**Geared servo motor for a robot joint**

**Who needs it**
- A maker of industrial robots drives one joint with it and sells it as a spare. One fitter must be able to change it.
- The kind: a 3 kW AC servo motor with holding brake, absolute encoder and output gear.

**Performance**
- 3 kW at 3,000 rpm, continuous at 40 °C, bolted to the robot's frame. 9.5 N m rated, 28.5 N m peak.
- Cogging below 5% of rated torque.
- Holds 14 N m with the supply off.
- Knows its angle to 0.005° and its turns at switch-on, without a homing run.
- Takes 980 N across the middle of the shaft end and 392 N along it.

**Limits**
- Leads aside: 320 mm behind the robot's face, 150 mm square, and 105 mm from the axis on the lead side.
- 21 kg.
- -15 to 40 °C, IP65. The plugs lie in a dry part of the arm. The gear runs in oil, which must stay out of the motor.

**Must fit**
- Robot face: bore 110 H7, four M8 on a 145 mm circle, bolted from the motor's side. Its gasket needs a flat, unbroken face from the bore out to 130 mm diameter.
- Mating wheel: needs 40 straight teeth, module 2, 20°, shift 0.75, 10 mm wide, their middle 87.5 mm ahead of the robot's face.
- Cabinet drive: 200 V three-phase, 14 A continuous, 42 A peak; also 24 V, 5 V and a 3.6 V battery.
- Without gear, the same motor sells for standard 130 mm servo faces: spigot 110 h7, shaft end 24 x 55 mm.

**Making and cost**
- 5,000 a year, at a works cost of 650 euros.
- We are a motor builder with winding, turning and press shops. We can't grind gear flanks, and assembly is by hand at benches.

**Design reasoning**

**What the gear does to the shaft**

Stations run along the shaft from the motor's flange face, positive toward the gear. The tooth force is torque over base radius: 28.5 N m / 37.6 mm = 758 N at peak, 253 N rated. It acts at 107, far ahead of the front bearing at -17. With the rear bearing at -207.5, the front one carries 758 x 314.5 / 190.5 = 1,250 N. The brief's 980 N, taken at the key's middle, 35, gives the same 1,250 N, so one bearing size answers both.

**Layout choices**

| Question | Chosen | Rejected, and why |
|---|---|---|
| Winding | Coils round single teeth, 9 mm high at each end of the stack | Lapped coils stand about 25 mm high (half a pole pitch, 18, plus the bundle). That adds some 32 mm and uses up all the room under the 320 limit |
| Housing | Extruded section, bored | Die-cast: 1.5° of draft over 191 mm is 5 mm, but the wall is 3 mm at the groove roots |
| Robot's gasket face | Separate steel plate | A closed cast flange would be 15 mm of solid aluminium beside 3.5 mm webs, and prone to pores |
| Gear | On a keyed hub | Cut on the shaft, it needs bar over 87 mm and loses the 24 x 55 end of the bare motor |
| Brake | Inside the housing, on the rear shield | Behind the bearing, its 104 mm diameter won't go under an 85 mm encoder cap |
| Connections | Wires with crimp plugs | Sealed metal connectors cost more, and the plugs lie in the dry |

**Torque from a 116 mm stator**

The rotor is 72 mm across and 100 mm long. Rated shear at its surface is 9.5 / (2π x 0.036² x 0.1) = 11.7 kPa, moderate for magnets without a fan. The stator has twelve slots, the rotor eight poles, and the air gap is 1 mm. Each coil has 84 turns of 0.75 mm wire, four coils in parallel per phase. At 12 A a wire carries 3 A, or 6.8 A/mm².

I estimate 144 V between lines at 3,000 rpm. Torque is then √3 x 144 x 12 / 314 = 9.5 N m, and 29 N m at 37 A. Each pole's arc falls 1 mm toward its neighbours to soften cogging.

**Keeping the stator tight in hot aluminium**

The sheets are 0.015 to 0.155 mm larger than the bore. Aluminium outgrows steel by 11e-6 x 116 = 0.0013 mm per kelvin, so the loosest fit is gone after 12 K. The housing is therefore shrunk on over epoxy that cures at 150 °C and fills the hot gap. Peak torque asks little of it: 28.5 / 0.058 = 490 N over 36,400 mm².

**Shaft, bearings and brake**

The shaft's highest nominal stress is at the near end of the output keyway, at 15: 758 N x 92 mm = 70 N m on about 1,090 mm³ gives 64 MPa, or about 130 with the keyway's notch, against some 250 that C45 bears in rotating bending. The shoulder at 5 has a sharp root and carries 77 N m, a nominal 57 MPa or about 170 with its notch, so its fatigue life at peak torque is to be tested. The output key takes 2,375 N at peak on 32 x 3 mm of hub, 25 MPa.

A 6206 in front is fixed both ways by shoulders, circlip and a screwed retainer. The rear 6205 floats under a 150 N wave washer, because housing and shaft grow differently. With a rating of 19.5 kN, 1,250 N across and 392 N toward the gear, to which the washer adds its 150, give the front bearing about 9,400 h at 3,000 rpm.

The brake is a bought 16 N m unit. Its 56 mm bore passes over the 52 mm bearing, so it is screwed to the rear shield on the bench and comes off with it.

**Plate, hub and gear**

The plate repeats the 110 spigot, which centres the gear in the robot. It is 134 mm square, and its front is unbroken to beyond 130 mm diameter. The housing's notched corners leave over 3 mm round the heads of the robot's M8 bolts.

The hub fits the 24 mm shaft end. A 15.5 mm spacer sets the gear's station, so another gear position needs only another spacer and six other screws. The gear is hobbed with 0.16 mm of backlash and case hardened. Since we can't grind flanks, its bore is ground true to the teeth instead.

**Keeping oil and water apart**

An FKM lip seal faces the oil, on a hardened land. Sealing washers close the retainer's four screw holes, and an O-ring between the flange's pilot and the plate stops oil from leaking out at that joint. O-rings on both shields and the cap, gaskets under box and outlet, and a rubber hole for each wire keep water out.

**Pieces**

| Piece | Material | Process, and what it asks |
|---|---|---|
| Housing | 6063-T6 | Extruded, bored, tapped, painted; one section throughout |
| Shields, encoder cap, terminal box, outlet cover | A380 | Die-cast, seats turned where needed, painted; draft and even walls |
| Stator and rotor sheets | M400-50A | Progressive die, bonded |
| End insulators | PPS-GF40 | Injection moulded |
| Slot liners | Aramid paper | Die-cut, folded |
| Connection board | FR4 | Etched, four layers |
| Shaft | C45 | Turned, milled, land hardened, seats ground; relief grooves |
| Rotor end rings | 304 | Blanked, bored; non-magnetic, so they don't short the magnets |
| Bearing retainer | S355 | Blanked, tapped |
| Adapter plate | S235 | Laser-cut, turned, milled |
| Hub, spacer, end washer | C45 | Turned, blackened |
| Gear | 16MnCr5 | Hobbed, hardened, bore ground |
| Gaskets; power cable bush | NBR | Die-cut; moulded |
| Labels | PET | Die-cut |

At 5,000 a year, dies for castings and sheets pay. Magnets, coil wire, wedges, bearings, seals, brake, encoder, plugs and screws are bought.

**Leads**

Two wires serve each phase, so a 20 A contact sees 18.5 A at peak. Earth, brake and thermistor wires share a six-way plug. Eleven wires leave through one bush, where a clamp holds them. The encoder has its own screened cable. The drive's 24 V releases the brake; its 5 V and the 3.6 V battery feed the encoder.

**Assembly and service**

1. Stack, insulate, wind and varnish the stator; shrink the housing on.
2. Build the rotor on the shaft; magnetise and balance it. Add brake hub, bearings, front shield and seal.
3. Guide the rotor in; fit the rear shield with its brake.
4. Fit the encoder, store its offset and close the cap.
5. Fit earth wire, terminal box and plugs, then plate, hub, spacer and gear.

Four bolts and the plugs free the whole drive. Four M4 screws open the encoder, and six M6 release the gear. Taking off the drive or its gear also takes the brake off the joint, and the arm can fall on the fitter. The service instructions, still to be written, must therefore have the arm locked or propped before the first bolt is loosened.

**Check against the brief**

| Target | Verdict |
|---|---|
| 3 kW continuous at 40 °C | To be tested; estimated winding 120 to 130 °C, housing near 100 °C |
| 9.5 and 28.5 N m, within 14 and 42 A | To be tested; estimated 12 and 37 A |
| Cogging under 5% | To be tested; estimated 0.3 N m, 3% |
| Holds 14 N m | Met: 16 N m |
| Angle 0.005°, turns kept | Angle to be tested: 17 bits give steps of 0.0027°, but accuracy is not shown. Turns met: multi-turn on the battery |
| 980 N and 392 N | Met: 980 N x 30 mm gives 22 MPa at the sharp shoulder, about 65 with its notch, against C45's 250 |
| 320 mm, 150 mm square, 105 mm | Met: 290.5, 134 and 92.7 |
| 21 kg, one fitter | 19 kg estimated, to be weighed. Iron instead of some 2.3 kg of aluminium shell would add nearly 4 kg and miss |
| Robot face, wheel, bare-motor sizes | Robot face and wheel met. Bare motor missed: its 55 mm shaft end starts 5 mm ahead of the flange face and so reaches 60. Can its customers allow that? If not, the flange face must move 5 mm ahead before release, with a spacer 5 mm longer to keep the gear at its station. The front shield's casting then has to be worked out anew, with the hub's end inside its spigot, and so do the loads on shaft and front bearing. The model has none of this yet |
| -15 to 40 °C, IP65, oil kept out | To be tested; the plate's O-ring has only a 1.5 mm flat on the pilot, whose 0.5 mm outer chamfer must shrink if it leaks |
| 650 euros | Not costed: parts and hours have to be priced before release; served by the extruded housing, needle-wound coils, plain plugs and hobbed gear |

These weak spots remain, the first three with open points:

- Continuous power depends on the robot's frame taking heat from the flange. How much can it take? The robot's maker has yet to say.
- The housing is too hot to touch at full load, and NBR seals age fast there. A hot-surface label, 30 mm square, warns the fitter from the housing's top, between nameplate and terminal box. The seals must change to FKM, unless their life in NBR is worked out and proves long enough.
- In the tightest front bearings, press fit and heat may use up all the play. The least play is to be worked out; if none is left, the bearing must be C4 or its seat slimmer.
- Hobbed flanks will run louder than ground ones.
- Hub, spacer and gear weigh about 3.6 kg and bring the turning inertia to about 2.5 times the rotor's own.

design.py (build123d, millimetres) builds the pieces and their assembly, and ends with product, the parts list, where each made piece names the folder of its shop programs. Part 1 of 3:

FILE: design.py
"""AC servo motor of an industrial robot: 3 kW, with holding brake, absolute encoder, adapter plate and output gear.

Pieces on the shaft's axis are built along their own z, which points to the gear; their y is up.
Stations (X_...) are measured along the shaft from the flange face.
"""

import functools
import math

from build123d import *


# ---------------------------------------------------------------- general
STOCK = 0.5  # machining stock on the die castings
DRAFT, CORE_DRAFT, ROOT_R = 1.5, 3, 0.6
EDGE = 0.5  # lead-in chamfer
CLEAR = {3: 3.4, 4: 4.5, 5: 5.5, 6: 6.6, 8: 9}
PITCH = {3: 0.5, 4: 0.7, 5: 0.8, 6: 1, 8: 1.25}
COUNTERBORE = {5: 9.5, 6: 11}
ORING_CORD, ORING_DEPTH, ORING_WIDTH = 1.5, 1.15, 2.2
GASKET_T, GASKET_SET = 1, 0.8  # as cut, and squeezed
BUSH_SQUEEZE, BUSH_BARB = 0.3, (2, 2.5)
SHAFT_ANGLE = 8  # of the key and set screw from upright

# ---------------------------------------------------------------- housing
FRAME, FRAME_FLAT, HOUSING_L = 124, 80, 191
NOTCH, NOTCH_R, RIB_R = 42, 8, 0.6
TOP_GROOVE, TOP_GROOVE_W, TOP_GROOVE_DEPTH = 26.5, 5.5, 4
SIDE_GROOVE, SIDE_GROOVE_W, SIDE_GROOVE_PITCH, SIDE_GROOVES = 10.5, 4.5, 7.5, 4
GROOVE_ROOT_D = 122
BORE, BORE_STEP, BORE_EXTRUDED, REAR_SEAT_L = 116, 114.6, 113.6, 9
TIE_X, TIE_Y, TIE_DEPTH = 35, 55, 12
LEAD_WINDOW, LEAD_WINDOW_R = (24, 28), 5.5

# ---------------------------------------------------------------- front shield
FLANGE, FLANGE_T, FLANGE_CORNER, FLANGE_EDGE = 130, 15, 7, 2.4
BOLT_CIRCLE, BOLT_D, PILOT_D, PILOT_H = 145, 9, 110, 4  # 130 frame servo flange (IEC 60072 spigot, h7)
SPOT_D, SPOT_T = 24, 12
SPIGOT_D, SPIGOT_BORE, SPIGOT_L, SPIGOT_GROOVE = BORE - 0.03, 108, 7, 2.4
FRONT_WEB, FRONT_RECESS, RIB, PILOT_BORE, SEAL_BOSS_D, FRONT_BOSS_D = 3.5, 1.5, 3.5, 106, 52, 71
FLANGE_POCKET, FLANGE_LAND_D, BOLT_BOSS_D, TIE_BOSS_D = 10, 115, 17, 12
CORNER_SLOT_W, CORNER_SLOT_ARC, CORNER_SLOT_DEPTH = 3, 150, 7
FRONT_BEARING = (30, 62, 16)  # 6206
FRONT_SEAT, FRONT_RELIEF_D, FRONT_RELIEF = 9, 54, 2.5
SEAL, SEAL_SHOULDER_D, SEAL_SUNK = (30, 42, 7), 36, 1  # DIN 3760, fitted and changed from the front
RETAINER_D, RETAINER_BORE, RETAINER_T, RETAINER_CIRCLE, RETAINER_PINCH = 86, 54, 5, 74, 0.3
SCREW_BOSS_D, TIE_SEAT, PLATE_SEAT = 10, 9, 5.5
PLATE_CIRCLE, PLATE_THREAD = 97, 11

# ---------------------------------------------------------------- rear shield and cap
REAR_FLANGE_T, REAR_T, REAR_CORNER_R = 6, 15, 2
BOSS, BOSS_FLAT, BOSS_NOTCH, BOSS_NOTCH_R = 90, 66, 36, 3
REAR_BEARING = (25, 52, 15)  # 6205
REAR_FLOOR, REAR_BOSS_D, REAR_RECESS, REAR_HOLE, BRAKE_SEAT, WAVE_ROOM = 4, 60, 2, 21, 8.2, 2
BRAKE_PILOT_H, BRAKE_PIN, BRAKE_PIN_HOLE = 2, (3, 4), (3.4, 6)
BRAKE_CIRCLE, ENCODER_CIRCLE, ENCODER_THREAD = 67, 63, 8.5
CAP_PILOT_D, CAP_PILOT_BORE, CAP_PILOT_H = 80, 76, 3
CAP_D, CAP_L, CAP_FLANGE_T, CAP_WALL, CAP_EDGE_R, CAP_DRAFT = 85, 50, 5, 3, 1.5, 0.8
CAP_SCREW_X, CAP_SCREW_Y, CAP_THREAD = 40, 28, 8
PAD_W, PAD_TOP = 42, 43
CAP_HOLE = 14
CAP_LABEL_L, CAP_LABEL_ARC, CAP_LABEL_MIDDLE, LABEL_T = 30, 70, 95, 0.2
NAMEPLATE, LABEL_R = (55, 38), 1
WARNING_LABEL = (30, 30)  # hot surface

# ---------------------------------------------------------------- terminal box and encoder outlet
BOX_L, BOX_W, BOX_H, BOX_WALL, BOX_R = 56, 43, 15, 2.5, 2
BOX_SCREW_PITCH, BOX_SCREW_X, BOX_BOSS_D = 32, -6, 7
BUSH_X, BUSH_HOLE = 11.5, 18
POWER_BUSH, ENCODER_BUSH = (25, 16.4, 15), (14, 9, 7)  # flange, neck, height
POWER_BUSH_BORE, WIRE_SEAL_L = 13.6, 9
POWER_BUSH_TAIL, ENCODER_BUSH_TAIL = (19, 6), (9, 8)  # diameter, and length below the barb
CLAMP_BORE, CLAMP_W, CLAMP_T, CLAMP_EAR = 18.4, 5, 0.5, (5, 3)  # as closed
OUTLET_L, OUTLET_H, OUTLET_BACK_W, OUTLET_CORNER, OUTLET_FOOT, OUTLET_WALL = 30, 9, 26, 5, 2.5, 2
OUTLET_TOP_W, OUTLET_TOP_R = 23.5, 2.5
OUTLET_SCREW_X, OUTLET_SCREW_Y, OUTLET_BUSH_X, OUTLET_BUSH_HOLE = -4.5, 16, -3, 10
OUTLET_ROOM = (24, 19)

# ---------------------------------------------------------------- stator
SHEET, LAMINATIONS = 0.5, 200
STACK = SHEET * LAMINATIONS
SLOTS, STATOR_D, STATOR_BORE = 12, BORE + 0.1, 74
STATOR_BAND = [-0.05, 0.055]  # of the blanked rim: the smallest sheet is still tight in the largest housing
TOOTH_W, SHOE, SLOT_BOTTOM, SLOT_MOUTH, SLOT_R = 8.5, 38.5, 51.5, 3, 0.5
PEG_CIRCLE, PEG_D, PEG_HOLE, PEG_L = 110, 2.4, 2.8, 3
INSULATOR_D, INSULATOR_T, INSULATOR_H, INSULATOR_WALL = 113, 2.5, 11, 2.2
POST, POST_H = (1.3, 14), 9.5
WINDING_R = 1.5  # of the edges that the wire is bent over; the liners' ends, which it folds on to them, are drawn straight
BOARD_PEG_CIRCLE, BOARD_PEG_D, BOARD_PEG_HOLE, BOARD_PEG_L = 105.2, 1.5, 1.8, 2.5
LINER_T, LINER_L, LINER_LIP = 0.25, STACK + 2 * INSULATOR_T, 4.4  # the lips end short of the slot's mouth, which stays open for the needle
WEDGE_T, WEDGE_LAP = 0.5, 3  # pushed in after winding: it lies on both lips and shuts the mouth
COIL_BUILD, COIL_GAP, WIRE_D, TAIL, TAIL_L = 6.5, 1.6, 0.75, (41, 3), 4.8  # between two coils the needle has a lane as wide as the mouth
BOARD_T, RING_D, RING_BORE, TAIL_HOLE = 1.6, 112, 62, 1.1
LEAD_CIRCLE, LEAD_HOLE, LEAD_PAIR, LEAD_SPREAD = 94, 2, 5, 13
THERMISTOR, THERMISTOR_R, THERMISTOR_ANGLE, THERMISTOR_HOLE = (5, 6, 1.6), 46.5, 45, 4

# ---------------------------------------------------------------- rotor
POLES, ROTOR_D, ROTOR_BORE = 8, 72, 36
ROTOR_BAND = [-0.04, 0.03]  # of the punched bore: the widest is still tight on the thinnest shaft
POLE_DROP = 1  # each pole is an arc that falls away toward its neighbours, against cogging
MAGNET, MAGNET_R, MAGNET_PLAY = (7, 19.5), 29.5, 0.1
END_RING_D, END_RING_BORE, END_RING_T = 69, 35.97, 3
ROTOR_KEYWAY, TAB = (5, 2), (4.9, 1.8)  # width and depth
ROTOR_SEAT_D, COLLAR_D, COLLAR_L = ROTOR_BORE + 0.05, 42, 4
SHAFT_END_D, SHAFT_END_L, SHAFT_THREAD = 24, 55, 19
BEARING_TIGHT = 0.01
SEAL_LAND_D, SEAL_LEAD = SEAL[0] - 0.05, (1.3, 30)  # the bearing slips over the land; depth and angle of the lip's lead-in
BRAKE_SEAT_D, SHAFT_TAIL_D = 30.02, 20
STUB_D, STUB_L, STUB_TAPER, STUB_THREAD = 10, 12, 1 / 10, 10  # the 1:10 cone of a hollow-shaft encoder, ground to a ring gauge
CIRCLIPS = {30: (28.6, 1.6, 1.5), 36: (34, 1.85, 1.75)}  # DIN 471: groove diameter, groove width, thickness
RELIEF, RELIEF_W = 0.25, 1.6  # for the grinding wheel at the bearings' shoulders
KEY_W, KEY_H, KEY_SEAT, KEY_L, BRAKE_KEY_L = 8, 7, 4, 40, 18  # DIN 6885 A

# ---------------------------------------------------------------- brake
BRAKE_D, BRAKE_BORE, BRAKE_BODY_L, BRAKE_THREAD = 104, 56, 18, 12  # all its fixed parts and its disc pass over the rear bearing
BRAKE_GAP, ARMATURE_T, DISC_T, DISC_D, COUNTER_T = 0.3, 4.5, 4.5, 88, 3.5
BRAKE_COIL, BRAKE_SPRING, SPRING_CIRCLE = (75, 90, 14), (7, 1.4, 13), 66  # the springs are 16 long when free
SPACER_CIRCLE, SPACER_D = 97, 6
BRAKE_HUB_D, BRAKE_HUB_L, BRAKE_HUB_NECK, SPLINE = 54, 20, (44, 5), (24, 2, 3.5)

# ---------------------------------------------------------------- encoder
ENCODER_D, ENCODER_FRONT, ENCODER_BACK = 48, 6, 28  # its faces are measured from the rear shield
ENCODER_HUB_D, ENCODER_HUB_MOUTH, ENCODER_HUB_END = 15, 4.5, 23
SPRING_LEG_W, SPRING_LEG_T, SPRING_LEG_KNEE = 8, 0.5, 27.5
ENCODER_SOCKET, SOCKET_R, SOCKET_WALL = (10, 4, 3), 14, 0.8

# ---------------------------------------------------------------- plate, hub and gear
PLATE, PLATE_T, PLATE_R, PLATE_GAP, PLATE_PAD_D = 134, 14, 12, 5.5, 18
PLATE_BORE, PLATE_RING_D, PLATE_BLEND_R = 84, 120, 11
PLATE_RECESS = PILOT_H + ORING_DEPTH  # an O-ring between its floor and the pilot's end keeps the gear's oil in
HUB_D, SPACER_RING_D, SPACER_RING_L = 80, 79, 15.5
HUB_BORE_L, REGISTER_D, REGISTER_L, SPACER_RING_BORE = 56, 40, 4, 28
GEAR_CIRCLE, GEAR_SCREWS, GEAR_THREAD = 58, 6, 17
END_WASHER_D, END_WASHER_T = 36, 8
MODULE, TEETH, SHIFT, PRESSURE_ANGLE, GEAR_W, GEAR_BOSS_D, GEAR_BOSS_L = 2, 40, 0.75, 20, 10, 74, 2
GEAR_D = MODULE * (TEETH + 2 + 2 * SHIFT)

# ---------------------------------------------------------------- stations
AXIS_HEIGHT = PLATE / 2
X_HOUSING = -FLANGE_T
X_REAR = X_HOUSING - HOUSING_L
X_CAP = X_REAR - REAR_T
X_STACK, X_BRAKE_HUB = -42, -162
X_STACK_END = X_STACK - STACK
X_RING_BOARD = X_STACK_END - INSULATOR_H
X_FRONT_BEARING = -FRONT_SEAT - FRONT_BEARING[2]
X_REAR_BEARING = X_CAP + REAR_FLOOR + WAVE_ROOM
X_BRAKE = X_REAR + BRAKE_SEAT
X_STUB = X_CAP - 3
X_SHOULDER = PILOT_H + 1
X_KEY, X_SEAM = 35, 84.5
X_GEAR = X_SEAM + SPACER_RING_L
X_BOX, X_NAMEPLATE, X_WARNING, X_OUTLET, X_CAP_LABEL = -172.5, -74.5, -123, -242, -249
X_WINDOW, X_EARTH, EARTH_Y, LUG_TURN = -166, -184, 13.5, 50
X_BRAKE_KEY = X_BRAKE_HUB - BRAKE_HUB_L / 2
X_SEAL = PILOT_H - SEAL_SUNK - SEAL[2]

# ---------------------------------------------------------------- harness
POWER_D, EARTH_D, SIGNAL_D, ENCODER_CABLE_D = 3, 3.6, 1.5, 7
ENCODER_LEAD_D, LOOP_R = 3, 30  # the cable's cores, which lie in a loop inside the cap
PLUG_PITCH, PLUG_L, PLUG_WALL, PLUG_MOUTH = 7.5, 25, 1, 12
POWER_HOLE, POWER_R, POWER_ANGLES = 2.7, 4, (161, 289, 347, 103, 45)  # in the bush, round one in the middle
EARTH_HOLE, EARTH_R, EARTH_ANGLE = 3.3, 4.4, 225
SIGNAL_HOLE, SIGNAL_R, SIGNAL_ANGLES = 1.3, 6, (132, 74, 16, 318)
SLEEVE_WALL, BUNDLED = 0.6, 0.8  # the wires lie closer in the sleeve than in the bush
SLEEVE = [  # x, y, height over the shaft, diameter
    (-161, 0, 89, 17), (-162, 0, 96, 17), (-168, -3, 105, 17), (-177, -9, 112, 18), (-192, -22, 117, 23), (-214, -34, 115, 26), (-238, -45, 106, 28),
    (-266, -55, 91, 27),
    (-288, -67, 65, 22), (-301, -81, 31, 20), (-302, -95, 1, 18), (-286, -102, -21, 17), (-254, -104, -34, 15), (-220, -103, -40, 14)]
ENCODER_CABLE = [(-233, -10, 80), (-214, -22, 85), (-195, -36, 81), (-176, -50, 73), (-162, -63, 60), (-156, -73, 41), (-165, -80, 10),
                 (-183, -84, -22), (-211, -86, -51), (-242, -103, -63), (-263, -124, -63), (-279, -148, -63)]
PLUGS = {  # middle of the wire side; the way the mouth faces; the way its row of contacts runs
    "six": ((-144, -73, -52), (15, -5, 21), (21, 3, -14)),
    "U": ((-127, -94, -33), (19, 3, 16), (12, 14, -17)),
    "V": ((-128, -108, -52), (22, -5, 14), (14, 0, -22)),
    "W": ((-113, -90, -59), (20, 0, 12), (3, -20, -5)),
    "encoder": ((-312, -194, -55), (-3, -4, 0), (4, -3, 0))}


# ================================================================ helpers
def polar(radius, angle):
    return radius * math.cos(math.radians(angle)), radius * math.sin(math.radians(angle))


def turned(point, angle):
    c, s = polar(1, angle)
    return point[0] * c - point[1] * s, point[0] * s + point[1] * c, *point[2:]


def circle_of(diameter, count, start=0):
    return [polar(diameter / 2, start + 360 * k / count) for k in range(count)]


def corners_of(x, y):
    return [(x, y), (-x, y), (-x, -y), (x, -y)]


def lean(height, angle):
    return height * math.tan(math.radians(angle))


def outline(points, plane=Plane.XY):
    """A face from corners (u, v) or (u, v, radius)."""
    with BuildSketch() as sketch:
        Polygon(*[p[:2] for p in points], align=None)
        for radius in {p[2] for p in points if len(p) > 2}:
            round_ones = [Vector(p[:2]) for p in points if p[2:] == (radius,)]
            fillet([v for v in sketch.vertices() if any((Vector(v) - p).length < 1e-6 for p in round_ones)], radius)
    face = sketch.face()
    return plane * (face if face.normal_at().Z > 0 else -face)


def section(points):
    """A half section from corners (radius, z), to revolve about z."""
    return outline(points, Plane.XZ)


def tube(outer, inner, z0, z1, edge=0):
    """Corners of a ring's half section, with its edges broken."""
    a, b = inner / 2, outer / 2
    if not edge:
        return [(a, z0), (b, z0), (b, z1), (a, z1)]
    return [(a + edge, z0), (b - edge, z0), (b, z0 + edge), (b, z1 - edge), (b - edge, z1), (a + edge, z1), (a, z1 - edge), (a, z0 + edge)]


def quartered(quarter):
    """A whole outline from its corners in the first quadrant."""
    half = quarter + [(-x, y, *r) for x, y, *r in reversed(quarter)]
    return half + [(-x, -y, *r) for x, y, *r in half]


def edges_at(part, z):
    return part.edges().filter_by_position(Axis.Z, z - 0.01, z + 0.01)


def off_axis(edge):
    return math.hypot((edge @ 0.5).X, (edge @ 0.5).Y)


def drilled_depth(size, thread):
    return thread + 3 * PITCH[size]


def tapped(size, thread):
    """Half section of a blind tapped hole that goes down from z = 0: thread, tap drill, point."""
    core, deep = (size - PITCH[size]) / 2, drilled_depth(size, thread)
    return [(0, 0), (size / 2, 0), (size / 2, -thread), (core, -thread), (core, -deep), (0, -deep - lean(core, 20))]


def tapped_hole(size, thread):
    with BuildPart() as hole:
        revolve(section(tapped(size, thread)), Axis.Z)
    return hole.part


def facing_down(z):
    return Plane(origin=(0, 0, z), x_dir=(-1, 0, 0), z_dir=(0, 0, -1))


def ring(outer, inner, length, edge=0):
    with BuildPart() as part:
        revolve(section(tube(outer, inner, 0, length, edge)), Axis.Z)
    return part.part


TIES = corners_of(TIE_X, TIE_Y)
BOLTS = circle_of(BOLT_CIRCLE, 4, 45)
RETAINER_SCREWS = circle_of(RETAINER_CIRCLE, 4, 45)
PLATE_SCREWS = circle_of(PLATE_CIRCLE, 4)
CAP_SCREWS = corners_of(CAP_SCREW_X, CAP_SCREW_Y)
BRAKE_SCREWS = circle_of(BRAKE_CIRCLE, 3, 90)
BRAKE_PIN_PLACE = polar(BRAKE_CIRCLE / 2, 270)
ENCODER_SCREWS = circle_of(ENCODER_CIRCLE, 3, 30)
GEAR_SCREW_PLACES = circle_of(GEAR_CIRCLE, GEAR_SCREWS)
BOX_SCREWS = [(BOX_SCREW_X + x, y) for x, y in corners_of(BOX_SCREW_PITCH / 2, BOX_SCREW_PITCH / 2)]
OUTLET_SCREWS = [(OUTLET_SCREW_X, side * OUTLET_SCREW_Y) for side in (1, -1)]
SLOT_PITCH = 360 / SLOTS
TOOTH_ANGLES = [SLOT_PITCH * (k + 0.5) for k in range(SLOTS)]
PEGS = circle_of(PEG_CIRCLE, 4, 45)
BOARD_PEGS = circle_of(BOARD_PEG_CIRCLE, 4, 45)
LEADS = {phase: [polar(LEAD_CIRCLE / 2, 90 + k * LEAD_SPREAD + side * LEAD_PAIR / 2) for side in (-1, 1)] for k, phase in zip((-1, 0, 1), "UVW")}
THERMISTOR_PLACE = polar(THERMISTOR_R, THERMISTOR_ANGLE)
TAILS = [[turned((TAIL[0], side * TAIL[1]), angle) for side in (-1, 1)] for angle in TOOTH_ANGLES]


# ================================================================ housing
def housing_corners():
    """The extruded section: grooved flats and notched corners."""
    half, flat, quarter = FRAME / 2, FRAME_FLAT / 2, []
    for k in range(SIDE_GROOVES):
        low = SIDE_GROOVE + k * SIDE_GROOVE_PITCH
        high, root = low + SIDE_GROOVE_W, math.sqrt((GROOVE_ROOT_D / 2) ** 2 - low**2)
        quarter += [(half, low, RIB_R), (root, low, RIB_R), (root, high, RIB_R), (half, high, RIB_R)]
    quarter += [(half, flat, RIB_R), (NOTCH, NOTCH, NOTCH_R), (flat, half, RIB_R)]
    outer, root = TOP_GROOVE + TOP_GROOVE_W, half - TOP_GROOVE_DEPTH
    quarter += [(outer, half, RIB_R), (outer, root, RIB_R), (TOP_GROOVE, root, RIB_R), (TOP_GROOVE, half, RIB_R)]
    return quartered(quarter)


STATOR_STOP = X_STACK_END - X_HOUSING
HOUSING_FRONT_BORE = [(BORE / 2 + EDGE, 0), (BORE / 2, -1), (BORE / 2, STATOR_STOP), (BORE_STEP / 2, STATOR_STOP)]
HOUSING_REAR_BORE = [(BORE / 2 + EDGE, -HOUSING_L), (BORE / 2, 1 - HOUSING_L), (BORE / 2, REAR_SEAT_L - HOUSING_L),
                     (BORE_STEP / 2, REAR_SEAT_L - HOUSING_L)]
HOUSING_TOP = Plane(origin=(0, FRAME / 2, -X_HOUSING), x_dir=(0, 0, 1), z_dir=(0, 1, 0))  # its x is the station
HOUSING_BOX_HOLES = [(X_BOX + x, y) for x, y in BOX_SCREWS]


def make_housing():
    with BuildPart() as part:
        extrude(outline(housing_corners()), -HOUSING_L)
        revolve(section([(0, 0), *HOUSING_FRONT_BORE, *reversed(HOUSING_REAR_BORE), (0, -HOUSING_L)]), Axis.Z, mode=Mode.SUBTRACT)
        with Locations(Plane.XY, facing_down(-HOUSING_L)), Locations(*TIES):
            add(tapped_hole(5, TIE_DEPTH), mode=Mode.SUBTRACT)
        with BuildSketch(HOUSING_TOP):
            with Locations((X_WINDOW, 0)):
                RectangleRounded(LEAD_WINDOW[1], LEAD_WINDOW[0], LEAD_WINDOW_R)
            with Locations(*HOUSING_BOX_HOLES):
                Circle(3 / 2)
            with Locations((X_EARTH, EARTH_Y)):
                Circle(4 / 2)
        extrude(amount=-FRAME / 4, mode=Mode.SUBTRACT)
    return part.part


# ================================================================ front shield
def spigot(joint, way):
    """Corners of a shield's spigot with its O-ring groove, from the joint face to its end."""
    r, groove = SPIGOT_D / 2, BORE / 2 - ORING_DEPTH
    steps = [(r, 0), (r, SPIGOT_GROOVE), (groove, SPIGOT_GROOVE), (groove, SPIGOT_GROOVE + ORING_WIDTH), (r, SPIGOT_GROOVE + ORING_WIDTH),
             (r, SPIGOT_L - EDGE), (r - EDGE, SPIGOT_L)]
    return [(radius, joint + way * z) for radius, z in steps]


FRONT_BOSS_END = X_FRONT_BEARING + RETAINER_PINCH
FRONT_BORES = [
    (FRONT_BEARING[1] / 2 + EDGE, FRONT_BOSS_END), (FRONT_BEARING[1] / 2, FRONT_BOSS_END + EDGE), (FRONT_BEARING[1] / 2, -FRONT_SEAT),
    (FRONT_RELIEF_D / 2, -FRONT_SEAT), (FRONT_RELIEF_D / 2, FRONT_RELIEF - FRONT_SEAT),
    (SEAL_SHOULDER_D / 2, FRONT_RELIEF - FRONT_SEAT), (SEAL_SHOULDER_D / 2, X_SEAL)]
SEAL_BORE = [(SEAL[1] / 2 + EDGE, PILOT_H), (SEAL[1] / 2, PILOT_H - SEAL_SUNK), (SEAL[1] / 2, X_SEAL)]
FRONT_PILOT = [(PILOT_D / 2 - EDGE, PILOT_H), (PILOT_D / 2, PILOT_H - EDGE), (PILOT_D / 2, 0)]


def cast_rim(inner, outer, foot, end, inner_root=True):
    """Corners of a rim that stands on a face, with draft and rounded roots."""
    way = math.copysign(1, end - foot)
    a, b = inner / 2 - (0.3 if inner_root else 0.5), outer / 2 + 0.3
    inside = [(a - 1, foot - way), (a - 1, foot), (a, foot, ROOT_R)] if inner_root else [(a, foot - way), (a, foot)]
    return [*inside, (inner / 2, end), (outer / 2, end), (b, foot, ROOT_R), (b + 1, foot), (b + 1, foot - way)]


def core_pin(diameter, depth):
    """The tapered lead of a hole, down from z = 0."""
    with BuildPart() as pin:
        revolve(section([(0, 0), (diameter / 2, 0), (diameter / 2 - lean(depth, CORE_DRAFT / 2), -depth), (0, -depth)]), Axis.Z)
    return pin.part


@functools.cache
def front_cores():
    """What the die forms in the flange face: pockets clear of the land round the pilot and of the bolts' bosses, and the leads of the holes."""
    wall, bolt, tie_x, tie_y = FLANGE / 2 - RIB, BOLTS[0][0] - BOLT_BOSS_D / 2, TIE_X - TIE_BOSS_D / 2, TIE_Y - TIE_BOSS_D / 2
    neck = (BOLT_CIRCLE - BOLT_BOSS_D) / math.sqrt(2)  # x + y along the boss's inner side
    with BuildPart() as pins:
        with BuildSketch(Plane.XY.offset(STOCK)) as pockets:
            add(outline(quartered([(wall, bolt), (neck - bolt, bolt), (neck - tie_y, tie_y), (tie_x, tie_y), (tie_x, wall)])))
            Circle(FLANGE_LAND_D / 2, mode=Mode.SUBTRACT)
            fillet(pockets.vertices(), 1.5)
        extrude(amount=-FLANGE_POCKET - STOCK, taper=CORE_DRAFT)
        with BuildSketch(Plane.XY.offset(STOCK)):
            with BuildLine(mode=Mode.PRIVATE) as round_bolt:
                CenterArc((0, 0), (BOLT_BOSS_D + CORNER_SLOT_W) / 2, -CORNER_SLOT_ARC / 2, CORNER_SLOT_ARC)
            with PolarLocations(BOLT_CIRCLE / 2, 4, 45):
                SlotArc(round_bolt.edge(), CORNER_SLOT_W)
        extrude(amount=-CORNER_SLOT_DEPTH - STOCK, taper=CORE_DRAFT)
        fillet(edges_at(pins, -FLANGE_POCKET) + edges_at(pins, -CORNER_SLOT_DEPTH), 0.8)
        for places, face, diameter, depth in (
                (BOLTS, STOCK, BOLT_D - STOCK, SPOT_T + STOCK),
                (TIES, STOCK, CLEAR[5] - STOCK / 2, FLANGE_T + 2 * STOCK),
                (TIES, STOCK, COUNTERBORE[5] - STOCK, TIE_SEAT),
                (PLATE_SCREWS, PILOT_H + STOCK, 5 - PITCH[5] - STOCK / 2, drilled_depth(5, PLATE_THREAD) + STOCK),
                (RETAINER_SCREWS, -FRONT_RECESS, CLEAR[4] - STOCK / 2, PLATE_THREAD)):
            with Locations(*[(x, y, face) for x, y in places]):
                add(core_pin(diameter, depth))
    return pins.part


@functools.cache
def front_shield_casting():
    back, top = -FLANGE_T - STOCK, PILOT_H + STOCK
    with BuildPart() as part:
        with BuildSketch(Plane.XY.offset(STOCK)) as flange:
            Rectangle(FLANGE, FLANGE)
            chamfer(flange.vertices(), FLANGE_CORNER)
        extrude(amount=back - STOCK, taper=DRAFT)
        chamfer(part.faces().sort_by(Axis.Z)[0].edges(), FLANGE_EDGE)
        with BuildSketch(Plane.XY.offset(-SPOT_T)), Locations(*BOLTS):
            Circle(SPOT_D / 2)
        extrude(amount=back, taper=-CORE_DRAFT, mode=Mode.SUBTRACT)
        fillet(edges_at(part, -SPOT_T), ROOT_R)
        # pilot and seal boss, with the recess between them
        revolve(section([(0, 0), (PILOT_D / 2 + STOCK + 0.2, 0), (PILOT_D / 2 + STOCK, top), (0, top)]), Axis.Z)
        slope = lean(top + FRONT_RECESS, 2 * CORE_DRAFT)
        revolve(section([(SEAL_BOSS_D / 2, top), (SEAL_BOSS_D / 2 + slope, -FRONT_RECESS, 1), (PILOT_BORE / 2 - slope, -FRONT_RECESS, 1),
                         (PILOT_BORE / 2, top)]), Axis.Z, mode=Mode.SUBTRACT)
        with BuildSketch(Plane.XY.offset(-FRONT_RECESS)), Locations(*PLATE_SCREWS):
            Circle(SCREW_BOSS_D / 2)
        extrude(amount=top + FRONT_RECESS, taper=CORE_DRAFT)
        # pockets between eight ribs
        with BuildSketch(Plane.XY.offset(-FRONT_RECESS)) as pockets:
            Circle(PILOT_BORE / 2 - 1.7)
            Circle(FRONT_BOSS_D / 2 - 1, mode=Mode.SUBTRACT)
            with PolarLocations(PILOT_BORE / 4, 8, 22.5):
                Rectangle(PILOT_BORE / 2, RIB, mode=Mode.SUBTRACT)
            with Locations(*PLATE_SCREWS, *RETAINER_SCREWS):
                Circle(SCREW_BOSS_D / 2 + 0.3, mode=Mode.SUBTRACT)
            fillet(pockets.vertices(), 2)
        extrude(amount=FRONT_RECESS + FRONT_WEB + back, taper=CORE_DRAFT, mode=Mode.SUBTRACT)
        fillet(edges_at(part, back + FRONT_WEB).filter_by(lambda e: e.center().length < PILOT_BORE / 2), 1)
        # spigot and bearing boss
        end = -FLANGE_T - SPIGOT_L - STOCK
        revolve(section(cast_rim(SPIGOT_BORE, BORE + 2 * STOCK, back, end, inner_root=False)), Axis.Z)
        with BuildSketch(Plane.XY.offset(back)) as boss:
            Circle(FRONT_BOSS_D / 2)
            with Locations(*RETAINER_SCREWS):
                Circle(SCREW_BOSS_D / 2)
            fillet(boss.vertices(), 2)
        extrude(amount=FRONT_BOSS_END - STOCK - back, taper=DRAFT)
        fillet(edges_at(part, back).filter_by(lambda e: off_axis(e) < SPIGOT_BORE / 2), 1)
        core = [(0, FRONT_BOSS_END - STOCK)]
        for diameter, end in ((FRONT_BEARING[1], -FRONT_SEAT - STOCK), (FRONT_RELIEF_D, FRONT_RELIEF - FRONT_SEAT - STOCK),
                              (SEAL_SHOULDER_D, X_SEAL + STOCK)):
            start = core[-1][1]
            core += [(diameter / 2 - 0.3, start), (diameter / 2 - 0.3 - max(lean(end - start, 2.4), 0.3), end, ROOT_R)]
        mouth, floor = SEAL[1] / 2 - 0.3, X_SEAL + STOCK
        seal_core = [(mouth - lean(top - floor, CORE_DRAFT), floor, ROOT_R), (mouth, top), (0, top)]
        revolve(section([*core[:-1], core[-1][:2], *seal_core]), Axis.Z, mode=Mode.SUBTRACT)
        add(front_cores(), mode=Mode.SUBTRACT)
        with Locations(facing_down(FRONT_BOSS_END - STOCK)), Locations(*RETAINER_SCREWS):
            add(core_pin(CLEAR[4] - STOCK / 2, FLANGE_POCKET), mode=Mode.SUBTRACT)
    return part.part


def make_front_shield():
    with BuildPart() as part:
        add(front_shield_casting())
        far, inner = FLANGE, SPIGOT_BORE / 2 - 2
        revolve(section([(0, X_SEAL), *reversed(SEAL_BORE), *FRONT_PILOT, (far, 0), (far, 2 * PILOT_H), (0, 2 * PILOT_H)]), Axis.Z, mode=Mode.SUBTRACT)
        turned_off = [(far, -FLANGE_T), *spigot(-FLANGE_T, -1), (inner, -FLANGE_T - SPIGOT_L), (inner, FRONT_BOSS_END), *FRONT_BORES,
                      (0, X_SEAL), (0, -2 * FLANGE_T), (far, -2 * FLANGE_T)]
        revolve(section(turned_off), Axis.Z, mode=Mode.SUBTRACT)
        with Locations(*BOLTS):
            Hole(BOLT_D / 2)
        with Locations(*TIES):
            CounterBoreHole(CLEAR[5] / 2, COUNTERBORE[5] / 2, TIE_SEAT)
        with Locations(*RETAINER_SCREWS):
            Hole(CLEAR[4] / 2)
        with Locations(*[(x, y, PILOT_H) for x, y in PLATE_SCREWS]):
            add(tapped_hole(5, PLATE_THREAD), mode=Mode.SUBTRACT)
    return part.part


def make_bearing_retainer():
    with BuildPart() as part:
        with BuildSketch():
            Circle(RETAINER_D / 2)
            Circle(RETAINER_BORE / 2, mode=Mode.SUBTRACT)
        extrude(amount=RETAINER_T)
        with Locations(*RETAINER_SCREWS):
            Hole(4 / 2)
    return part.part


# ================================================================ rear shield and cap
BOSS_CORNERS = quartered([(BOSS / 2, BOSS_FLAT / 2, REAR_CORNER_R), (BOSS_NOTCH, BOSS_NOTCH, BOSS_NOTCH_R), (BOSS_FLAT / 2, BOSS / 2, REAR_CORNER_R)])
REAR_CORNERS = quartered([(FRAME / 2, FRAME_FLAT / 2, REAR_CORNER_R), (NOTCH, NOTCH, NOTCH_R), (FRAME_FLAT / 2, FRAME / 2, REAR_CORNER_R)])
REAR_POCKET = quartered([(BOSS / 2 - RIB, CAP_SCREW_Y - 3 * RIB), (BOSS_FLAT / 2 - RIB, BOSS / 2 - RIB)])
REAR_BOSS_END = BRAKE_SEAT + BRAKE_PILOT_H
BRAKE_PILOT = [(BRAKE_BORE / 2 - EDGE, REAR_BOSS_END), (BRAKE_BORE / 2 - 0.02, REAR_BOSS_END - EDGE), (BRAKE_BORE / 2 - 0.02, BRAKE_SEAT)]
REAR_BORES = [  # the last is a gap seal round the shaft
    (REAR_BEARING[1] / 2 + EDGE, REAR_BOSS_END), (REAR_BEARING[1] / 2, REAR_BOSS_END - EDGE), (REAR_BEARING[1] / 2, REAR_FLOOR - REAR_T),
    (REAR_HOLE / 2, REAR_FLOOR - REAR_T), (REAR_HOLE / 2, -REAR_T - 1)]
REAR_PILOT = [(CAP_PILOT_D / 2 - EDGE, -REAR_T - CAP_PILOT_H), (CAP_PILOT_D / 2 - 0.02, -REAR_T - CAP_PILOT_H + EDGE),
              (CAP_PILOT_D / 2 - 0.02, -REAR_T)]
CAP_BORES = [(CAP_PILOT_D / 2 + ORING_WIDTH, 0), (CAP_PILOT_D / 2 + ORING_WIDTH, -ORING_DEPTH), (CAP_PILOT_D / 2 + 0.3, -ORING_DEPTH),
             (CAP_PILOT_D / 2, -ORING_DEPTH - 0.3), (CAP_PILOT_D / 2, -CAP_PILOT_H - 1)]
CAP_TOP = Plane(origin=(0, PAD_TOP, -X_CAP), x_dir=(0, 0, 1), z_dir=(0, 1, 0))  # its x is the station
CAP_OUTLET_HOLES = [(X_OUTLET + x, y) for x, y in OUTLET_SCREWS]
X_CAP_HOLE = X_OUTLET + OUTLET_BUSH_X
PAD_START = -CAP_FLANGE_T - EDGE


@functools.cache
def rear_shield_casting():
    back, floor = -REAR_T - STOCK, REAR_FLOOR + STOCK - REAR_T
    with BuildPart() as part:
        extrude(outline(REAR_CORNERS, Plane.XY.offset(STOCK)), -REAR_FLANGE_T - STOCK, taper=DRAFT)
        extrude(outline(BOSS_CORNERS, Plane.XY.offset(-REAR_FLANGE_T)), back + REAR_FLANGE_T, taper=DRAFT)
        fillet(edges_at(part, -REAR_FLANGE_T).filter_by(lambda e: max(map(abs, tuple(e @ 0.5)[:2])) < BOSS / 2 + 0.1 and off_axis(e) < BORE / 2), 0.8)
        # pilot for the cap, spigot for the housing
        end = back - CAP_PILOT_H
        revolve(section(cast_rim(CAP_PILOT_BORE - 2 * STOCK, CAP_PILOT_D + 2 * STOCK, back, end)), Axis.Z)
        end = SPIGOT_L + STOCK
        revolve(section(cast_rim(SPIGOT_BORE, BORE + 2 * STOCK, STOCK, end, inner_root=False)), Axis.Z)
        revolve(section([(0, STOCK), (SPIGOT_BORE / 2 - 0.5, STOCK), (SPIGOT_BORE / 2 - 0.7, -REAR_RECESS, 1), (0, -REAR_RECESS)]), Axis.Z,
                mode=Mode.SUBTRACT)
        # bearing boss with lugs for the brake's screws and pin, and the brake's pilot
        with BuildSketch(Plane.XY.offset(-REAR_RECESS)) as boss:
            Circle(REAR_BOSS_D / 2)
            with Locations(*BRAKE_SCREWS):
                Circle(SCREW_BOSS_D / 2 + 0.5)
            with Locations(BRAKE_PIN_PLACE):
                Circle(RIB + 0.5)
            fillet(boss.vertices(), 2)
        extrude(amount=BRAKE_SEAT + STOCK + REAR_RECESS, taper=DRAFT)
        with BuildSketch(Plane.XY.offset(BRAKE_SEAT + STOCK)):
            Circle(BRAKE_BORE / 2 + STOCK)
        extrude(amount=BRAKE_PILOT_H, taper=2 * CORE_DRAFT)
        # pockets between six ribs
        with BuildSketch(Plane.XY.offset(-REAR_RECESS)) as pockets:
            add(outline(REAR_POCKET))
            Circle(REAR_BOSS_D / 2 + 0.2, mode=Mode.SUBTRACT)
            with PolarLocations(BOSS / 2, 6, 30):
                Rectangle(BOSS, RIB, mode=Mode.SUBTRACT)
            with Locations(*BRAKE_SCREWS):
                Circle(SCREW_BOSS_D / 2 + 0.7, mode=Mode.SUBTRACT)
            with PolarLocations(BRAKE_CIRCLE / 2, 3, 30):  # for the encoder's screws, and under the pin's lug
                Circle(RIB + 0.7, mode=Mode.SUBTRACT)
            fillet(pockets.vertices(), 1.5)
        extrude(amount=floor + REAR_RECESS, taper=CORE_DRAFT, mode=Mode.SUBTRACT)
        fillet(edges_at(part, floor), 0.8)
        with Locations(*[(x, y, BRAKE_SEAT + STOCK) for x, y in BRAKE_SCREWS]):
            add(core_pin(CLEAR[5] - STOCK / 2, BRAKE_SEAT + STOCK - floor), mode=Mode.SUBTRACT)
        with Locations((*BRAKE_PIN_PLACE, BRAKE_SEAT + STOCK)):
            add(core_pin(*BRAKE_PIN_HOLE), mode=Mode.SUBTRACT)
        mouth, hole, top = REAR_BEARING[1] / 2 - 0.3, REAR_HOLE / 2 - 0.3, REAR_BOSS_END + STOCK
        core = [(0, top), (mouth, top), (mouth - lean(top - floor, 2.2), floor, 0.8), (hole, floor), (hole - 0.35, back), (0, back)]
        revolve(section(core), Axis.Z, mode=Mode.SUBTRACT)
    return part.part


def make_rear_shield():
    with BuildPart() as part:
        add(rear_shield_casting())
        far, inner, low = FRAME, SPIGOT_BORE / 2 - 2, -REAR_T - CAP_PILOT_H
        turned_off = [(far, 0), *spigot(0, 1), (inner, SPIGOT_L), (inner, BRAKE_SEAT), *reversed(BRAKE_PILOT), *REAR_BORES, (0, -REAR_T - 1),
                      (0, REAR_T), (far, REAR_T)]
        revolve(section(turned_off), Axis.Z, mode=Mode.SUBTRACT)
        turned_off = [(0, -REAR_T), (CAP_PILOT_BORE / 2, -REAR_T), (CAP_PILOT_BORE / 2, low), *REAR_PILOT, (far, -REAR_T), (far, 2 * low),
                      (0, 2 * low)]
        revolve(section(turned_off), Axis.Z, mode=Mode.SUBTRACT)
        with Locations(*TIES, *BRAKE_SCREWS):
            Hole(CLEAR[5] / 2)
        with Locations(*[(x, y, -REAR_T) for x, y in CAP_SCREWS]):
            add(tapped_hole(4, CAP_THREAD), rotation=(180, 0, 0), mode=Mode.SUBTRACT)
        with Locations(*[(x, y, -REAR_T) for x, y in ENCODER_SCREWS]):
            add(tapped_hole(3, ENCODER_THREAD), rotation=(180, 0, 0), mode=Mode.SUBTRACT)
    return part.part


def cap_radius(z):
    """The cap's outside, which has its nominal size halfway along."""
    return CAP_D / 2 + lean(z + (CAP_L + CAP_FLANGE_T) / 2, CAP_DRAFT)


@functools.cache
def cap_casting():
    with BuildPart() as part:
        extrude(outline(BOSS_CORNERS, Plane.XY.offset(STOCK)), -CAP_FLANGE_T - STOCK, taper=DRAFT)
        slope = lean(CAP_L - CAP_FLANGE_T, CAP_DRAFT)
        with BuildSketch(Plane.XY.offset(-CAP_FLANGE_T)) as body:
            Circle(cap_radius(-CAP_FLANGE_T))
            Rectangle(PAD_W + slope, PAD_TOP + 0.2 + slope, align=(Align.CENTER, Align.MIN))
            fillet([v for v in body.vertices() if 0 < v.Y < PAD_TOP], 2)
        extrude(amount=CAP_FLANGE_T - CAP_L, taper=CAP_DRAFT)
        fillet(part.edges().group_by(Axis.Z)[0], CAP_EDGE_R)
        fillet(part.faces().filter_by(Plane.XY).sort_by(Axis.Z)[1].inner_wires()[0].edges(), ROOT_R)
        mouth, floor = CAP_PILOT_D / 2 - 0.3, CAP_WALL - CAP_L
        revolve(section([(0, STOCK), (mouth, STOCK), (mouth - lean(STOCK - floor, DRAFT), floor, 2), (0, floor)]), Axis.Z, mode=Mode.SUBTRACT)
    return part.part


def make_encoder_cap():
    with BuildPart() as part:
        add(cap_casting())
        revolve(section([(0, 1), (BOSS, 1), (BOSS, 0), *CAP_BORES, (0, CAP_BORES[-1][1])]), Axis.Z, mode=Mode.SUBTRACT)
        with Locations((0, PAD_TOP, PAD_START)):
            Box(BOSS, CAP_WALL, CAP_L, align=(Align.CENTER, Align.MIN, Align.MAX), mode=Mode.SUBTRACT)
        with Locations(*CAP_SCREWS):
            Hole(CLEAR[4] / 2, CAP_FLANGE_T + 1)
        with BuildSketch(CAP_TOP):
            with Locations((X_CAP_HOLE, 0)):
                Circle(CAP_HOLE / 2)
            with Locations(*CAP_OUTLET_HOLES):
                Circle(3 / 2)
        extrude(amount=-PAD_TOP / 2, mode=Mode.SUBTRACT)
    return part.part


# ================================================================ terminal box, outlet cover, gaskets and labels
def box_room(margin=0):
    """The inside of the terminal box at its foot, round the four screw bosses."""
    with BuildSketch() as room:
        Rectangle(BOX_L - 2 * (BOX_WALL + margin), BOX_W - 2 * (BOX_WALL + margin))
        for x, y in BOX_SCREWS:
            with Locations((x, math.copysign(BOX_W / 2, y))):
                SlotCenterToCenter(BOX_W - BOX_SCREW_PITCH, BOX_BOSS_D + 2 * margin, 90, mode=Mode.SUBTRACT)
        with Locations(*[(-BOX_L / 2, y) for x, y in BOX_SCREWS]):
            Rectangle(BOX_L - BOX_SCREW_PITCH + 2 * BOX_SCREW_X, BOX_BOSS_D + 2 * margin, mode=Mode.SUBTRACT)
        with Locations(*[(-BOX_L / 2, math.copysign(BOX_W / 2, y)) for x, y in BOX_SCREWS]):
            Rectangle(BOX_L - BOX_SCREW_PITCH + 2 * BOX_SCREW_X, BOX_W - BOX_SCREW_PITCH, mode=Mode.SUBTRACT)
        end, side = BOX_L / 2 - BOX_WALL - margin, BOX_W / 2 - BOX_WALL - margin
        fillet([v for v in room.vertices() if math.isclose(abs(v.X), end) or math.isclose(abs(v.Y), side)], 2)
    return room.face()


@functools.cache
def terminal_box_casting():
    with BuildPart() as part:
        with BuildSketch():
            RectangleRounded(BOX_L, BOX_W, BOX_R)
        extrude(amount=BOX_H, taper=DRAFT)
        fillet(part.edges().group_by(Axis.Z)[-1], 0.8)
        extrude(box_room(), BOX_H - BOX_WALL, dir=(0, 0, 1), taper=CORE_DRAFT, mode=Mode.SUBTRACT)
        fillet(edges_at(part, BOX_H - BOX_WALL), 1)
        with BuildSketch(Plane.XY.offset(BOX_H - BOX_WALL)), Locations((BUSH_X, 0)):
            Circle(BUSH_HOLE / 2 + 0.3)
        extrude(amount=BOX_WALL, taper=2 * CORE_DRAFT, mode=Mode.SUBTRACT)
    return part.part


def make_terminal_box():
    with BuildPart() as part:
        add(terminal_box_casting())
        with Locations(*BOX_SCREWS):
            Hole(CLEAR[3] / 2)
    return part.part


BOX_WINDOW_CORNERS = [(BOX_L / 2 - 3.5, 11, 2), (BOX_SCREW_X + 10, 11, 2), (BOX_SCREW_X + 10, BOX_W / 2 - 3.5, 2),
                      (BOX_SCREW_X - 10, BOX_W / 2 - 3.5, 2), (BOX_SCREW_X - 10, 11, 2), (3.5 - BOX_L / 2, 11, 2)]
BOX_WINDOW = BOX_WINDOW_CORNERS + [(x, -y, r) for x, y, r in reversed(BOX_WINDOW_CORNERS)]
BOX_FOOT = [(x, y, BOX_R) for x, y in corners_of(BOX_L / 2, BOX_W / 2)]
OUTLET_FOOT_CORNERS = [(OUTLET_L / 2, PAD_W / 2), (OUTLET_CORNER - OUTLET_L / 2, PAD_W / 2), (-OUTLET_L / 2, OUTLET_BACK_W / 2)]
OUTLET_OUTLINE = [(x, y, 1) for x, y in OUTLET_FOOT_CORNERS + [(x, -y) for x, y in reversed(OUTLET_FOOT_CORNERS)]]


def make_box_gasket():
    with BuildPart() as part:
        extrude(outline(BOX_FOOT), GASKET_T)
        extrude(outline(BOX_WINDOW), GASKET_T, mode=Mode.SUBTRACT)
        with Locations(*BOX_SCREWS):
            Hole(CLEAR[3] / 2)
    return part.part


def make_outlet_cover():
    with BuildPart() as part:
        extrude(outline(OUTLET_OUTLINE), OUTLET_H, taper=DRAFT)
        # a raised middle with round shoulders, between two flat wings for the screws
        half = [(PAD_W, -1), (PAD_W, OUTLET_FOOT), (OUTLET_TOP_W / 2 + lean(OUTLET_H - OUTLET_FOOT, CORE_DRAFT), OUTLET_FOOT, ROOT_R),
                (OUTLET_TOP_W / 2, OUTLET_H, OUTLET_TOP_R)]
        extrude(outline(half + [(-y, z, *r) for y, z, *r in reversed(half)], Plane.YZ), OUTLET_L, both=True, mode=Mode.INTERSECT)
        with BuildSketch():
            RectangleRounded(*OUTLET_ROOM, 2.5)
        extrude(amount=OUTLET_H - OUTLET_WALL, taper=CORE_DRAFT + 1, mode=Mode.SUBTRACT)
        fillet(edges_at(part, OUTLET_H - OUTLET_WALL), 1)
        with BuildSketch(Plane.XY.offset(OUTLET_H - OUTLET_WALL)), Locations((OUTLET_BUSH_X, 0)):
            Circle(OUTLET_BUSH_HOLE / 2 + 0.25)
        extrude(amount=OUTLET_WALL, taper=2 * CORE_DRAFT + 1, mode=Mode.SUBTRACT)
        with BuildSketch(), Locations(*OUTLET_SCREWS):
            Circle(CLEAR[3] / 2 + 0.25)
        extrude(amount=OUTLET_FOOT, taper=2 * CORE_DRAFT, mode=Mode.SUBTRACT)
    return part.part


def make_outlet_gasket():
    with BuildPart() as part:
        extrude(outline(OUTLET_OUTLINE), GASKET_T)
        with Locations((OUTLET_BUSH_X, 0)):
            Hole(CAP_HOLE / 2)
        with Locations(*OUTLET_SCREWS):
            Hole(CLEAR[3] / 2)
    return part.part


def make_nameplate():
    with BuildPart() as part:
        with BuildSketch():
            RectangleRounded(*NAMEPLATE, LABEL_R)
        extrude(amount=LABEL_T)
    return part.part


def make_warning_label():
    with BuildPart() as part:
        with BuildSketch():
            RectangleRounded(*WARNING_LABEL, LABEL_R)
        extrude(amount=LABEL_T)
    return part.part


CAP_LABEL_R = cap_radius(X_CAP_LABEL - X_CAP)


def make_cap_label():
    with BuildPart() as part:
        revolve(section(tube(2 * (CAP_LABEL_R + LABEL_T), 2 * CAP_LABEL_R, -CAP_LABEL_L / 2, CAP_LABEL_L / 2)), Axis.Z, CAP_LABEL_ARC)
    return part.part


# ================================================================ stator
def on_tooth(radial, across):
    """A point given along and across the tooth before a slot, seen from that slot, whose middle is the x axis."""
    return turned((radial, across), -SLOT_PITCH / 2)


def slot_corners(start=STATOR_BORE / 2 - 2):
    """One slot along x, with its mouth drawn on to the radius start."""
    half = math.radians(SLOT_PITCH / 2)
    lip = (SHOE + SLOT_MOUTH / 2 * math.sin(half)) / math.cos(half) - SLOT_MOUTH * math.tan(half)
    side = [(start, -SLOT_MOUTH / 2), (lip, -SLOT_MOUTH / 2), (*on_tooth(SHOE, TOOTH_W / 2), SLOT_R), (*on_tooth(SLOT_BOTTOM, TOOTH_W / 2), SLOT_R)]
    return side + [(SLOT_BOTTOM / math.cos(half), 0, SLOT_R)] + [(x, -y, *r) for x, y, *r in reversed(side)]


def slotted_ring(outer, inner):
    with BuildSketch() as sketch:
        Circle(outer / 2)
        Circle(inner / 2, mode=Mode.SUBTRACT)
        with PolarLocations(0, SLOTS):
            add(outline(slot_corners()), mode=Mode.SUBTRACT)
    return sketch.face()


def make_stator_lamination():
    with BuildPart() as part:
        extrude(slotted_ring(STATOR_D, STATOR_BORE), SHEET)
        with Locations(*PEGS):
            Hole(PEG_HOLE / 2)
    return part.part


def winding_edges():
    """What is taken off the insulator to round both edges of the tooth along x."""
    with BuildPart() as part:
        with BuildSketch(Plane.YZ.offset(SHOE)):
            with Locations((0, INSULATOR_T)):
                Rectangle(TOOTH_W + 4 * SLOT_R, 2 * WINDING_R)
            RectangleRounded(TOOTH_W, 2 * INSULATOR_T, WINDING_R, mode=Mode.SUBTRACT)
        extrude(amount=SLOT_BOTTOM - SHOE)
    return part.part


def make_end_insulator():
    wall = SLOT_BOTTOM + INSULATOR_WALL + 1
    with BuildPart() as part:
        extrude(slotted_ring(INSULATOR_D, STATOR_BORE + 0.2), INSULATOR_T)
        with PolarLocations(0, SLOTS, SLOT_PITCH / 2):
            add(winding_edges(), mode=Mode.SUBTRACT)
        with BuildSketch(Plane.XY.offset(INSULATOR_T)):
            Circle(wall)
        extrude(amount=INSULATOR_H - INSULATOR_T, taper=1)
        fillet(part.edges(Select.LAST).filter_by(GeomType.CIRCLE).filter_by(lambda e: abs(e.radius - wall) < 0.01), ROOT_R)
        with BuildSketch(Plane.XY.offset(INSULATOR_T)):
            RegularPolygon(SLOT_BOTTOM + 0.1, SLOTS, major_radius=False)
        extrude(amount=INSULATOR_H - INSULATOR_T, taper=-1, mode=Mode.SUBTRACT)
        with BuildSketch(Plane.XY.offset(INSULATOR_T)), PolarLocations(SHOE - POST[0] / 2 - 0.05, SLOTS, SLOT_PITCH / 2):
            Rectangle(*POST)
        extrude(amount=POST_H - INSULATOR_T, taper=0.8)
        with BuildSketch(), Locations(*PEGS):
            Circle(PEG_D / 2)
        extrude(amount=-PEG_L, taper=1)
        with BuildSketch(Plane.XY.offset(INSULATOR_H)), Locations(*BOARD_PEGS):
            Circle(BOARD_PEG_D / 2)
        extrude(amount=BOARD_PEG_L, taper=1)
    return part.part

def liner_corners(inset):
    """A line inset from the slot's wall, from lip to lip."""
    side = [on_tooth(SHOE + inset, TOOTH_W / 2 + LINER_LIP), (*on_tooth(SHOE + inset, TOOTH_W / 2 + inset), SLOT_R - inset),
            (*on_tooth(SLOT_BOTTOM - inset, TOOTH_W / 2 + inset), SLOT_R - inset)]
    return side + [((SLOT_BOTTOM - inset) / math.cos(math.radians(SLOT_PITCH / 2)), 0, SLOT_R - inset)] + [(x, -y, *r) for x, y, *r in reversed(side)]


def make_slot_liner():
    with BuildPart() as part:
        extrude(outline(liner_corners(0) + liner_corners(LINER_T)[::-1]), LINER_L)
    return part.part


def wedge_corners(radial):
    """A line from shoe to shoe, at that distance along the teeth."""
    x, y = on_tooth(radial, TOOTH_W / 2 + LINER_LIP - WEDGE_LAP)
    return [(x, y), (radial / math.cos(math.radians(SLOT_PITCH / 2)), 0), (x, -y)]


def make_slot_wedge():
    with BuildPart() as part:
        extrude(outline(wedge_corners(SHOE + LINER_T) + wedge_corners(SHOE + LINER_T + WEDGE_T)[::-1]), LINER_L)
    return part.part


def make_coil():
    """A tooth coil along x, with its two wire ends toward -z."""
    # the envelope of its turns
    half = STACK / 2 + INSULATOR_T
    with BuildPart() as part:
        for radial in (SHOE + LINER_T + WEDGE_T + 0.05, SLOT_BOTTOM - SLOT_R):
            with BuildSketch(Plane.YZ.offset(radial)):
                RectangleRounded(2 * (lean(radial, SLOT_PITCH / 2) - COIL_GAP), 2 * (half + COIL_BUILD), COIL_BUILD - 1)
        loft(ruled=True)
        with BuildSketch(Plane.YZ):
            Rectangle(TOOTH_W + 2 * LINER_T, 2 * half)
        extrude(amount=SLOT_BOTTOM, mode=Mode.SUBTRACT)
        with BuildSketch(Plane.XY.offset(-half - COIL_BUILD)), Locations((TAIL[0], TAIL[1]), (TAIL[0], -TAIL[1])):
            Circle(WIRE_D / 2)
        extrude(amount=-TAIL_L)
    return part.part


def make_connection_board():
    with BuildPart() as part:
        with BuildSketch():
            Circle(RING_D / 2)
            Circle(RING_BORE / 2, mode=Mode.SUBTRACT)
        extrude(amount=BOARD_T)
        for places, diameter in ((sum(TAILS, []), TAIL_HOLE), (sum(LEADS.values(), []), LEAD_HOLE), (BOARD_PEGS, BOARD_PEG_HOLE),
                                 ([THERMISTOR_PLACE], THERMISTOR_HOLE)):
            with Locations(*places):
                Hole(diameter / 2)
    return part.part


def make_thermistor():
    with BuildPart() as part:
        with BuildSketch():
            RectangleRounded(*THERMISTOR[:2], 1.5)
        extrude(amount=THERMISTOR[2])
    return part.part


# ================================================================ rotor
X_COLLAR = X_STACK + END_RING_T
X_SHAFT_END = X_SHOULDER + SHAFT_END_L
SHAFT_STEPS = [  # diameter, and the station where it ends, from the encoder end
    (STUB_D, X_STUB), (SHAFT_TAIL_D, X_REAR_BEARING - 1), (REAR_BEARING[0] + BEARING_TIGHT, X_REAR_BEARING + REAR_BEARING[2]),
    (BRAKE_SEAT_D, X_BRAKE_HUB),
    (ROTOR_SEAT_D, X_COLLAR), (COLLAR_D, X_COLLAR + COLLAR_L), (ROTOR_BORE, X_FRONT_BEARING), (FRONT_BEARING[0] + BEARING_TIGHT, -FRONT_SEAT + EDGE),
    (SEAL_LAND_D, X_SHOULDER), (SHAFT_END_D, X_SHAFT_END)]
X_SHAFT_START = X_STUB - STUB_L
X_ROTOR_CLIP, X_BRAKE_CLIP = X_STACK_END - END_RING_T, X_BRAKE_HUB - BRAKE_HUB_L
SHAFT_GROOVES = {  # diameter, width, and the station where it starts
    "groove of the bearing's circlip": (*CIRCLIPS[30][:2], -FRONT_SEAT),
    "front relief": (FRONT_BEARING[0] - 2 * RELIEF, RELIEF_W, X_FRONT_BEARING),
    "groove of the rotor's circlip": (*CIRCLIPS[36][:2], X_ROTOR_CLIP - CIRCLIPS[36][1]),
    "groove of the brake hub's circlip": (*CIRCLIPS[30][:2], X_BRAKE_CLIP - CIRCLIPS[30][1]),
    "rear relief": (REAR_BEARING[0] - 2 * RELIEF, RELIEF_W, X_REAR_BEARING + REAR_BEARING[2] - RELIEF_W)}
KEYWAYS = [  # middle, length, the shaft's diameter, width, depth; the rotor's is open toward the brake
    (X_KEY, KEY_L, SHAFT_END_D, KEY_W, KEY_SEAT), (X_BRAKE_KEY, BRAKE_KEY_L, BRAKE_SEAT_D, KEY_W, KEY_SEAT),
    ((X_BRAKE_HUB + X_STACK) / 2, X_STACK - X_BRAKE_HUB + ROTOR_KEYWAY[0], ROTOR_SEAT_D, *ROTOR_KEYWAY)]


def cone_radius(station):
    return (STUB_D - STUB_TAPER * (X_STUB - station)) / 2


def shaft_corners(stock=lambda diameter: 0):
    """The shaft's outline from the encoder end, each outer edge chamfered; stock: what a step keeps for grinding."""
    edge = EDGE + stock(STUB_D)
    r = cone_radius(X_SHAFT_START + edge) + stock(STUB_D)
    corners, start = [(r - edge, X_SHAFT_START), (r, X_SHAFT_START + edge), (STUB_D / 2 + stock(STUB_D), X_STUB)], X_STUB
    sizes = [*(diameter for diameter, _ in SHAFT_STEPS), 0]
    for before, (diameter, end), after in zip(sizes, SHAFT_STEPS[1:], sizes[2:]):
        r, edge = diameter / 2 + stock(diameter), EDGE + stock(diameter)
        deep, slope = (SEAL_LEAD[0] + stock(diameter), SEAL_LEAD[1]) if diameter == SEAL_LAND_D else (edge, 45)
        corners += [(r - edge, start), (r, start + edge)] if diameter > before else [(r, start)]
        corners += [(r, end - lean(deep, 90 - slope)), (r - deep, end)] if diameter > after + 2 * EDGE else [(r, end)]
        start = end
    return corners


def make_shaft():
    with BuildPart() as part:
        revolve(section([(0, X_SHAFT_START), *shaft_corners(), (0, X_SHAFT_END)]), Axis.Z)
        for diameter, width, start in SHAFT_GROOVES.values():
            revolve(section(tube(COLLAR_D, diameter, start, start + width)), Axis.Z, mode=Mode.SUBTRACT)
        for middle, length, diameter, width, depth in KEYWAYS:
            with BuildSketch(Plane(origin=(0, diameter / 2 - depth, middle), x_dir=(0, 0, 1), z_dir=(0, 1, 0))):
                SlotOverall(length, width)
            extrude(amount=KEY_H, mode=Mode.SUBTRACT)
        with Locations((0, 0, X_SHAFT_END)):
            add(tapped_hole(8, SHAFT_THREAD), mode=Mode.SUBTRACT)
        with Locations(facing_down(X_SHAFT_START)):
            add(tapped_hole(4, STUB_THREAD), mode=Mode.SUBTRACT)
    return part.part


MAGNET_SLOT = [(MAGNET_R + x, y) for x, y in corners_of(MAGNET[0] / 2 + MAGNET_PLAY, MAGNET[1] / 2 + MAGNET_PLAY)]
MAGNET_SLOT_R = 0.4


def rotor_bore():
    """The bore with the tab that keys the sheet to the shaft."""
    with BuildSketch() as sketch:
        Circle(ROTOR_BORE / 2)
        with Locations((0, ROTOR_BORE / 2)):
            RectangleRounded(TAB[0], 2 * TAB[1], MAGNET_SLOT_R, mode=Mode.SUBTRACT)
    return sketch.face()


def rotor_rim():
    with BuildSketch() as sketch:
        with BuildLine():
            for k in range(POLES):
                ThreePointArc(*[polar(ROTOR_D / 2 - abs(side) * POLE_DROP, (k + side / 2) * 360 / POLES) for side in (-1, 0, 1)])
        make_face()
    return sketch.face()
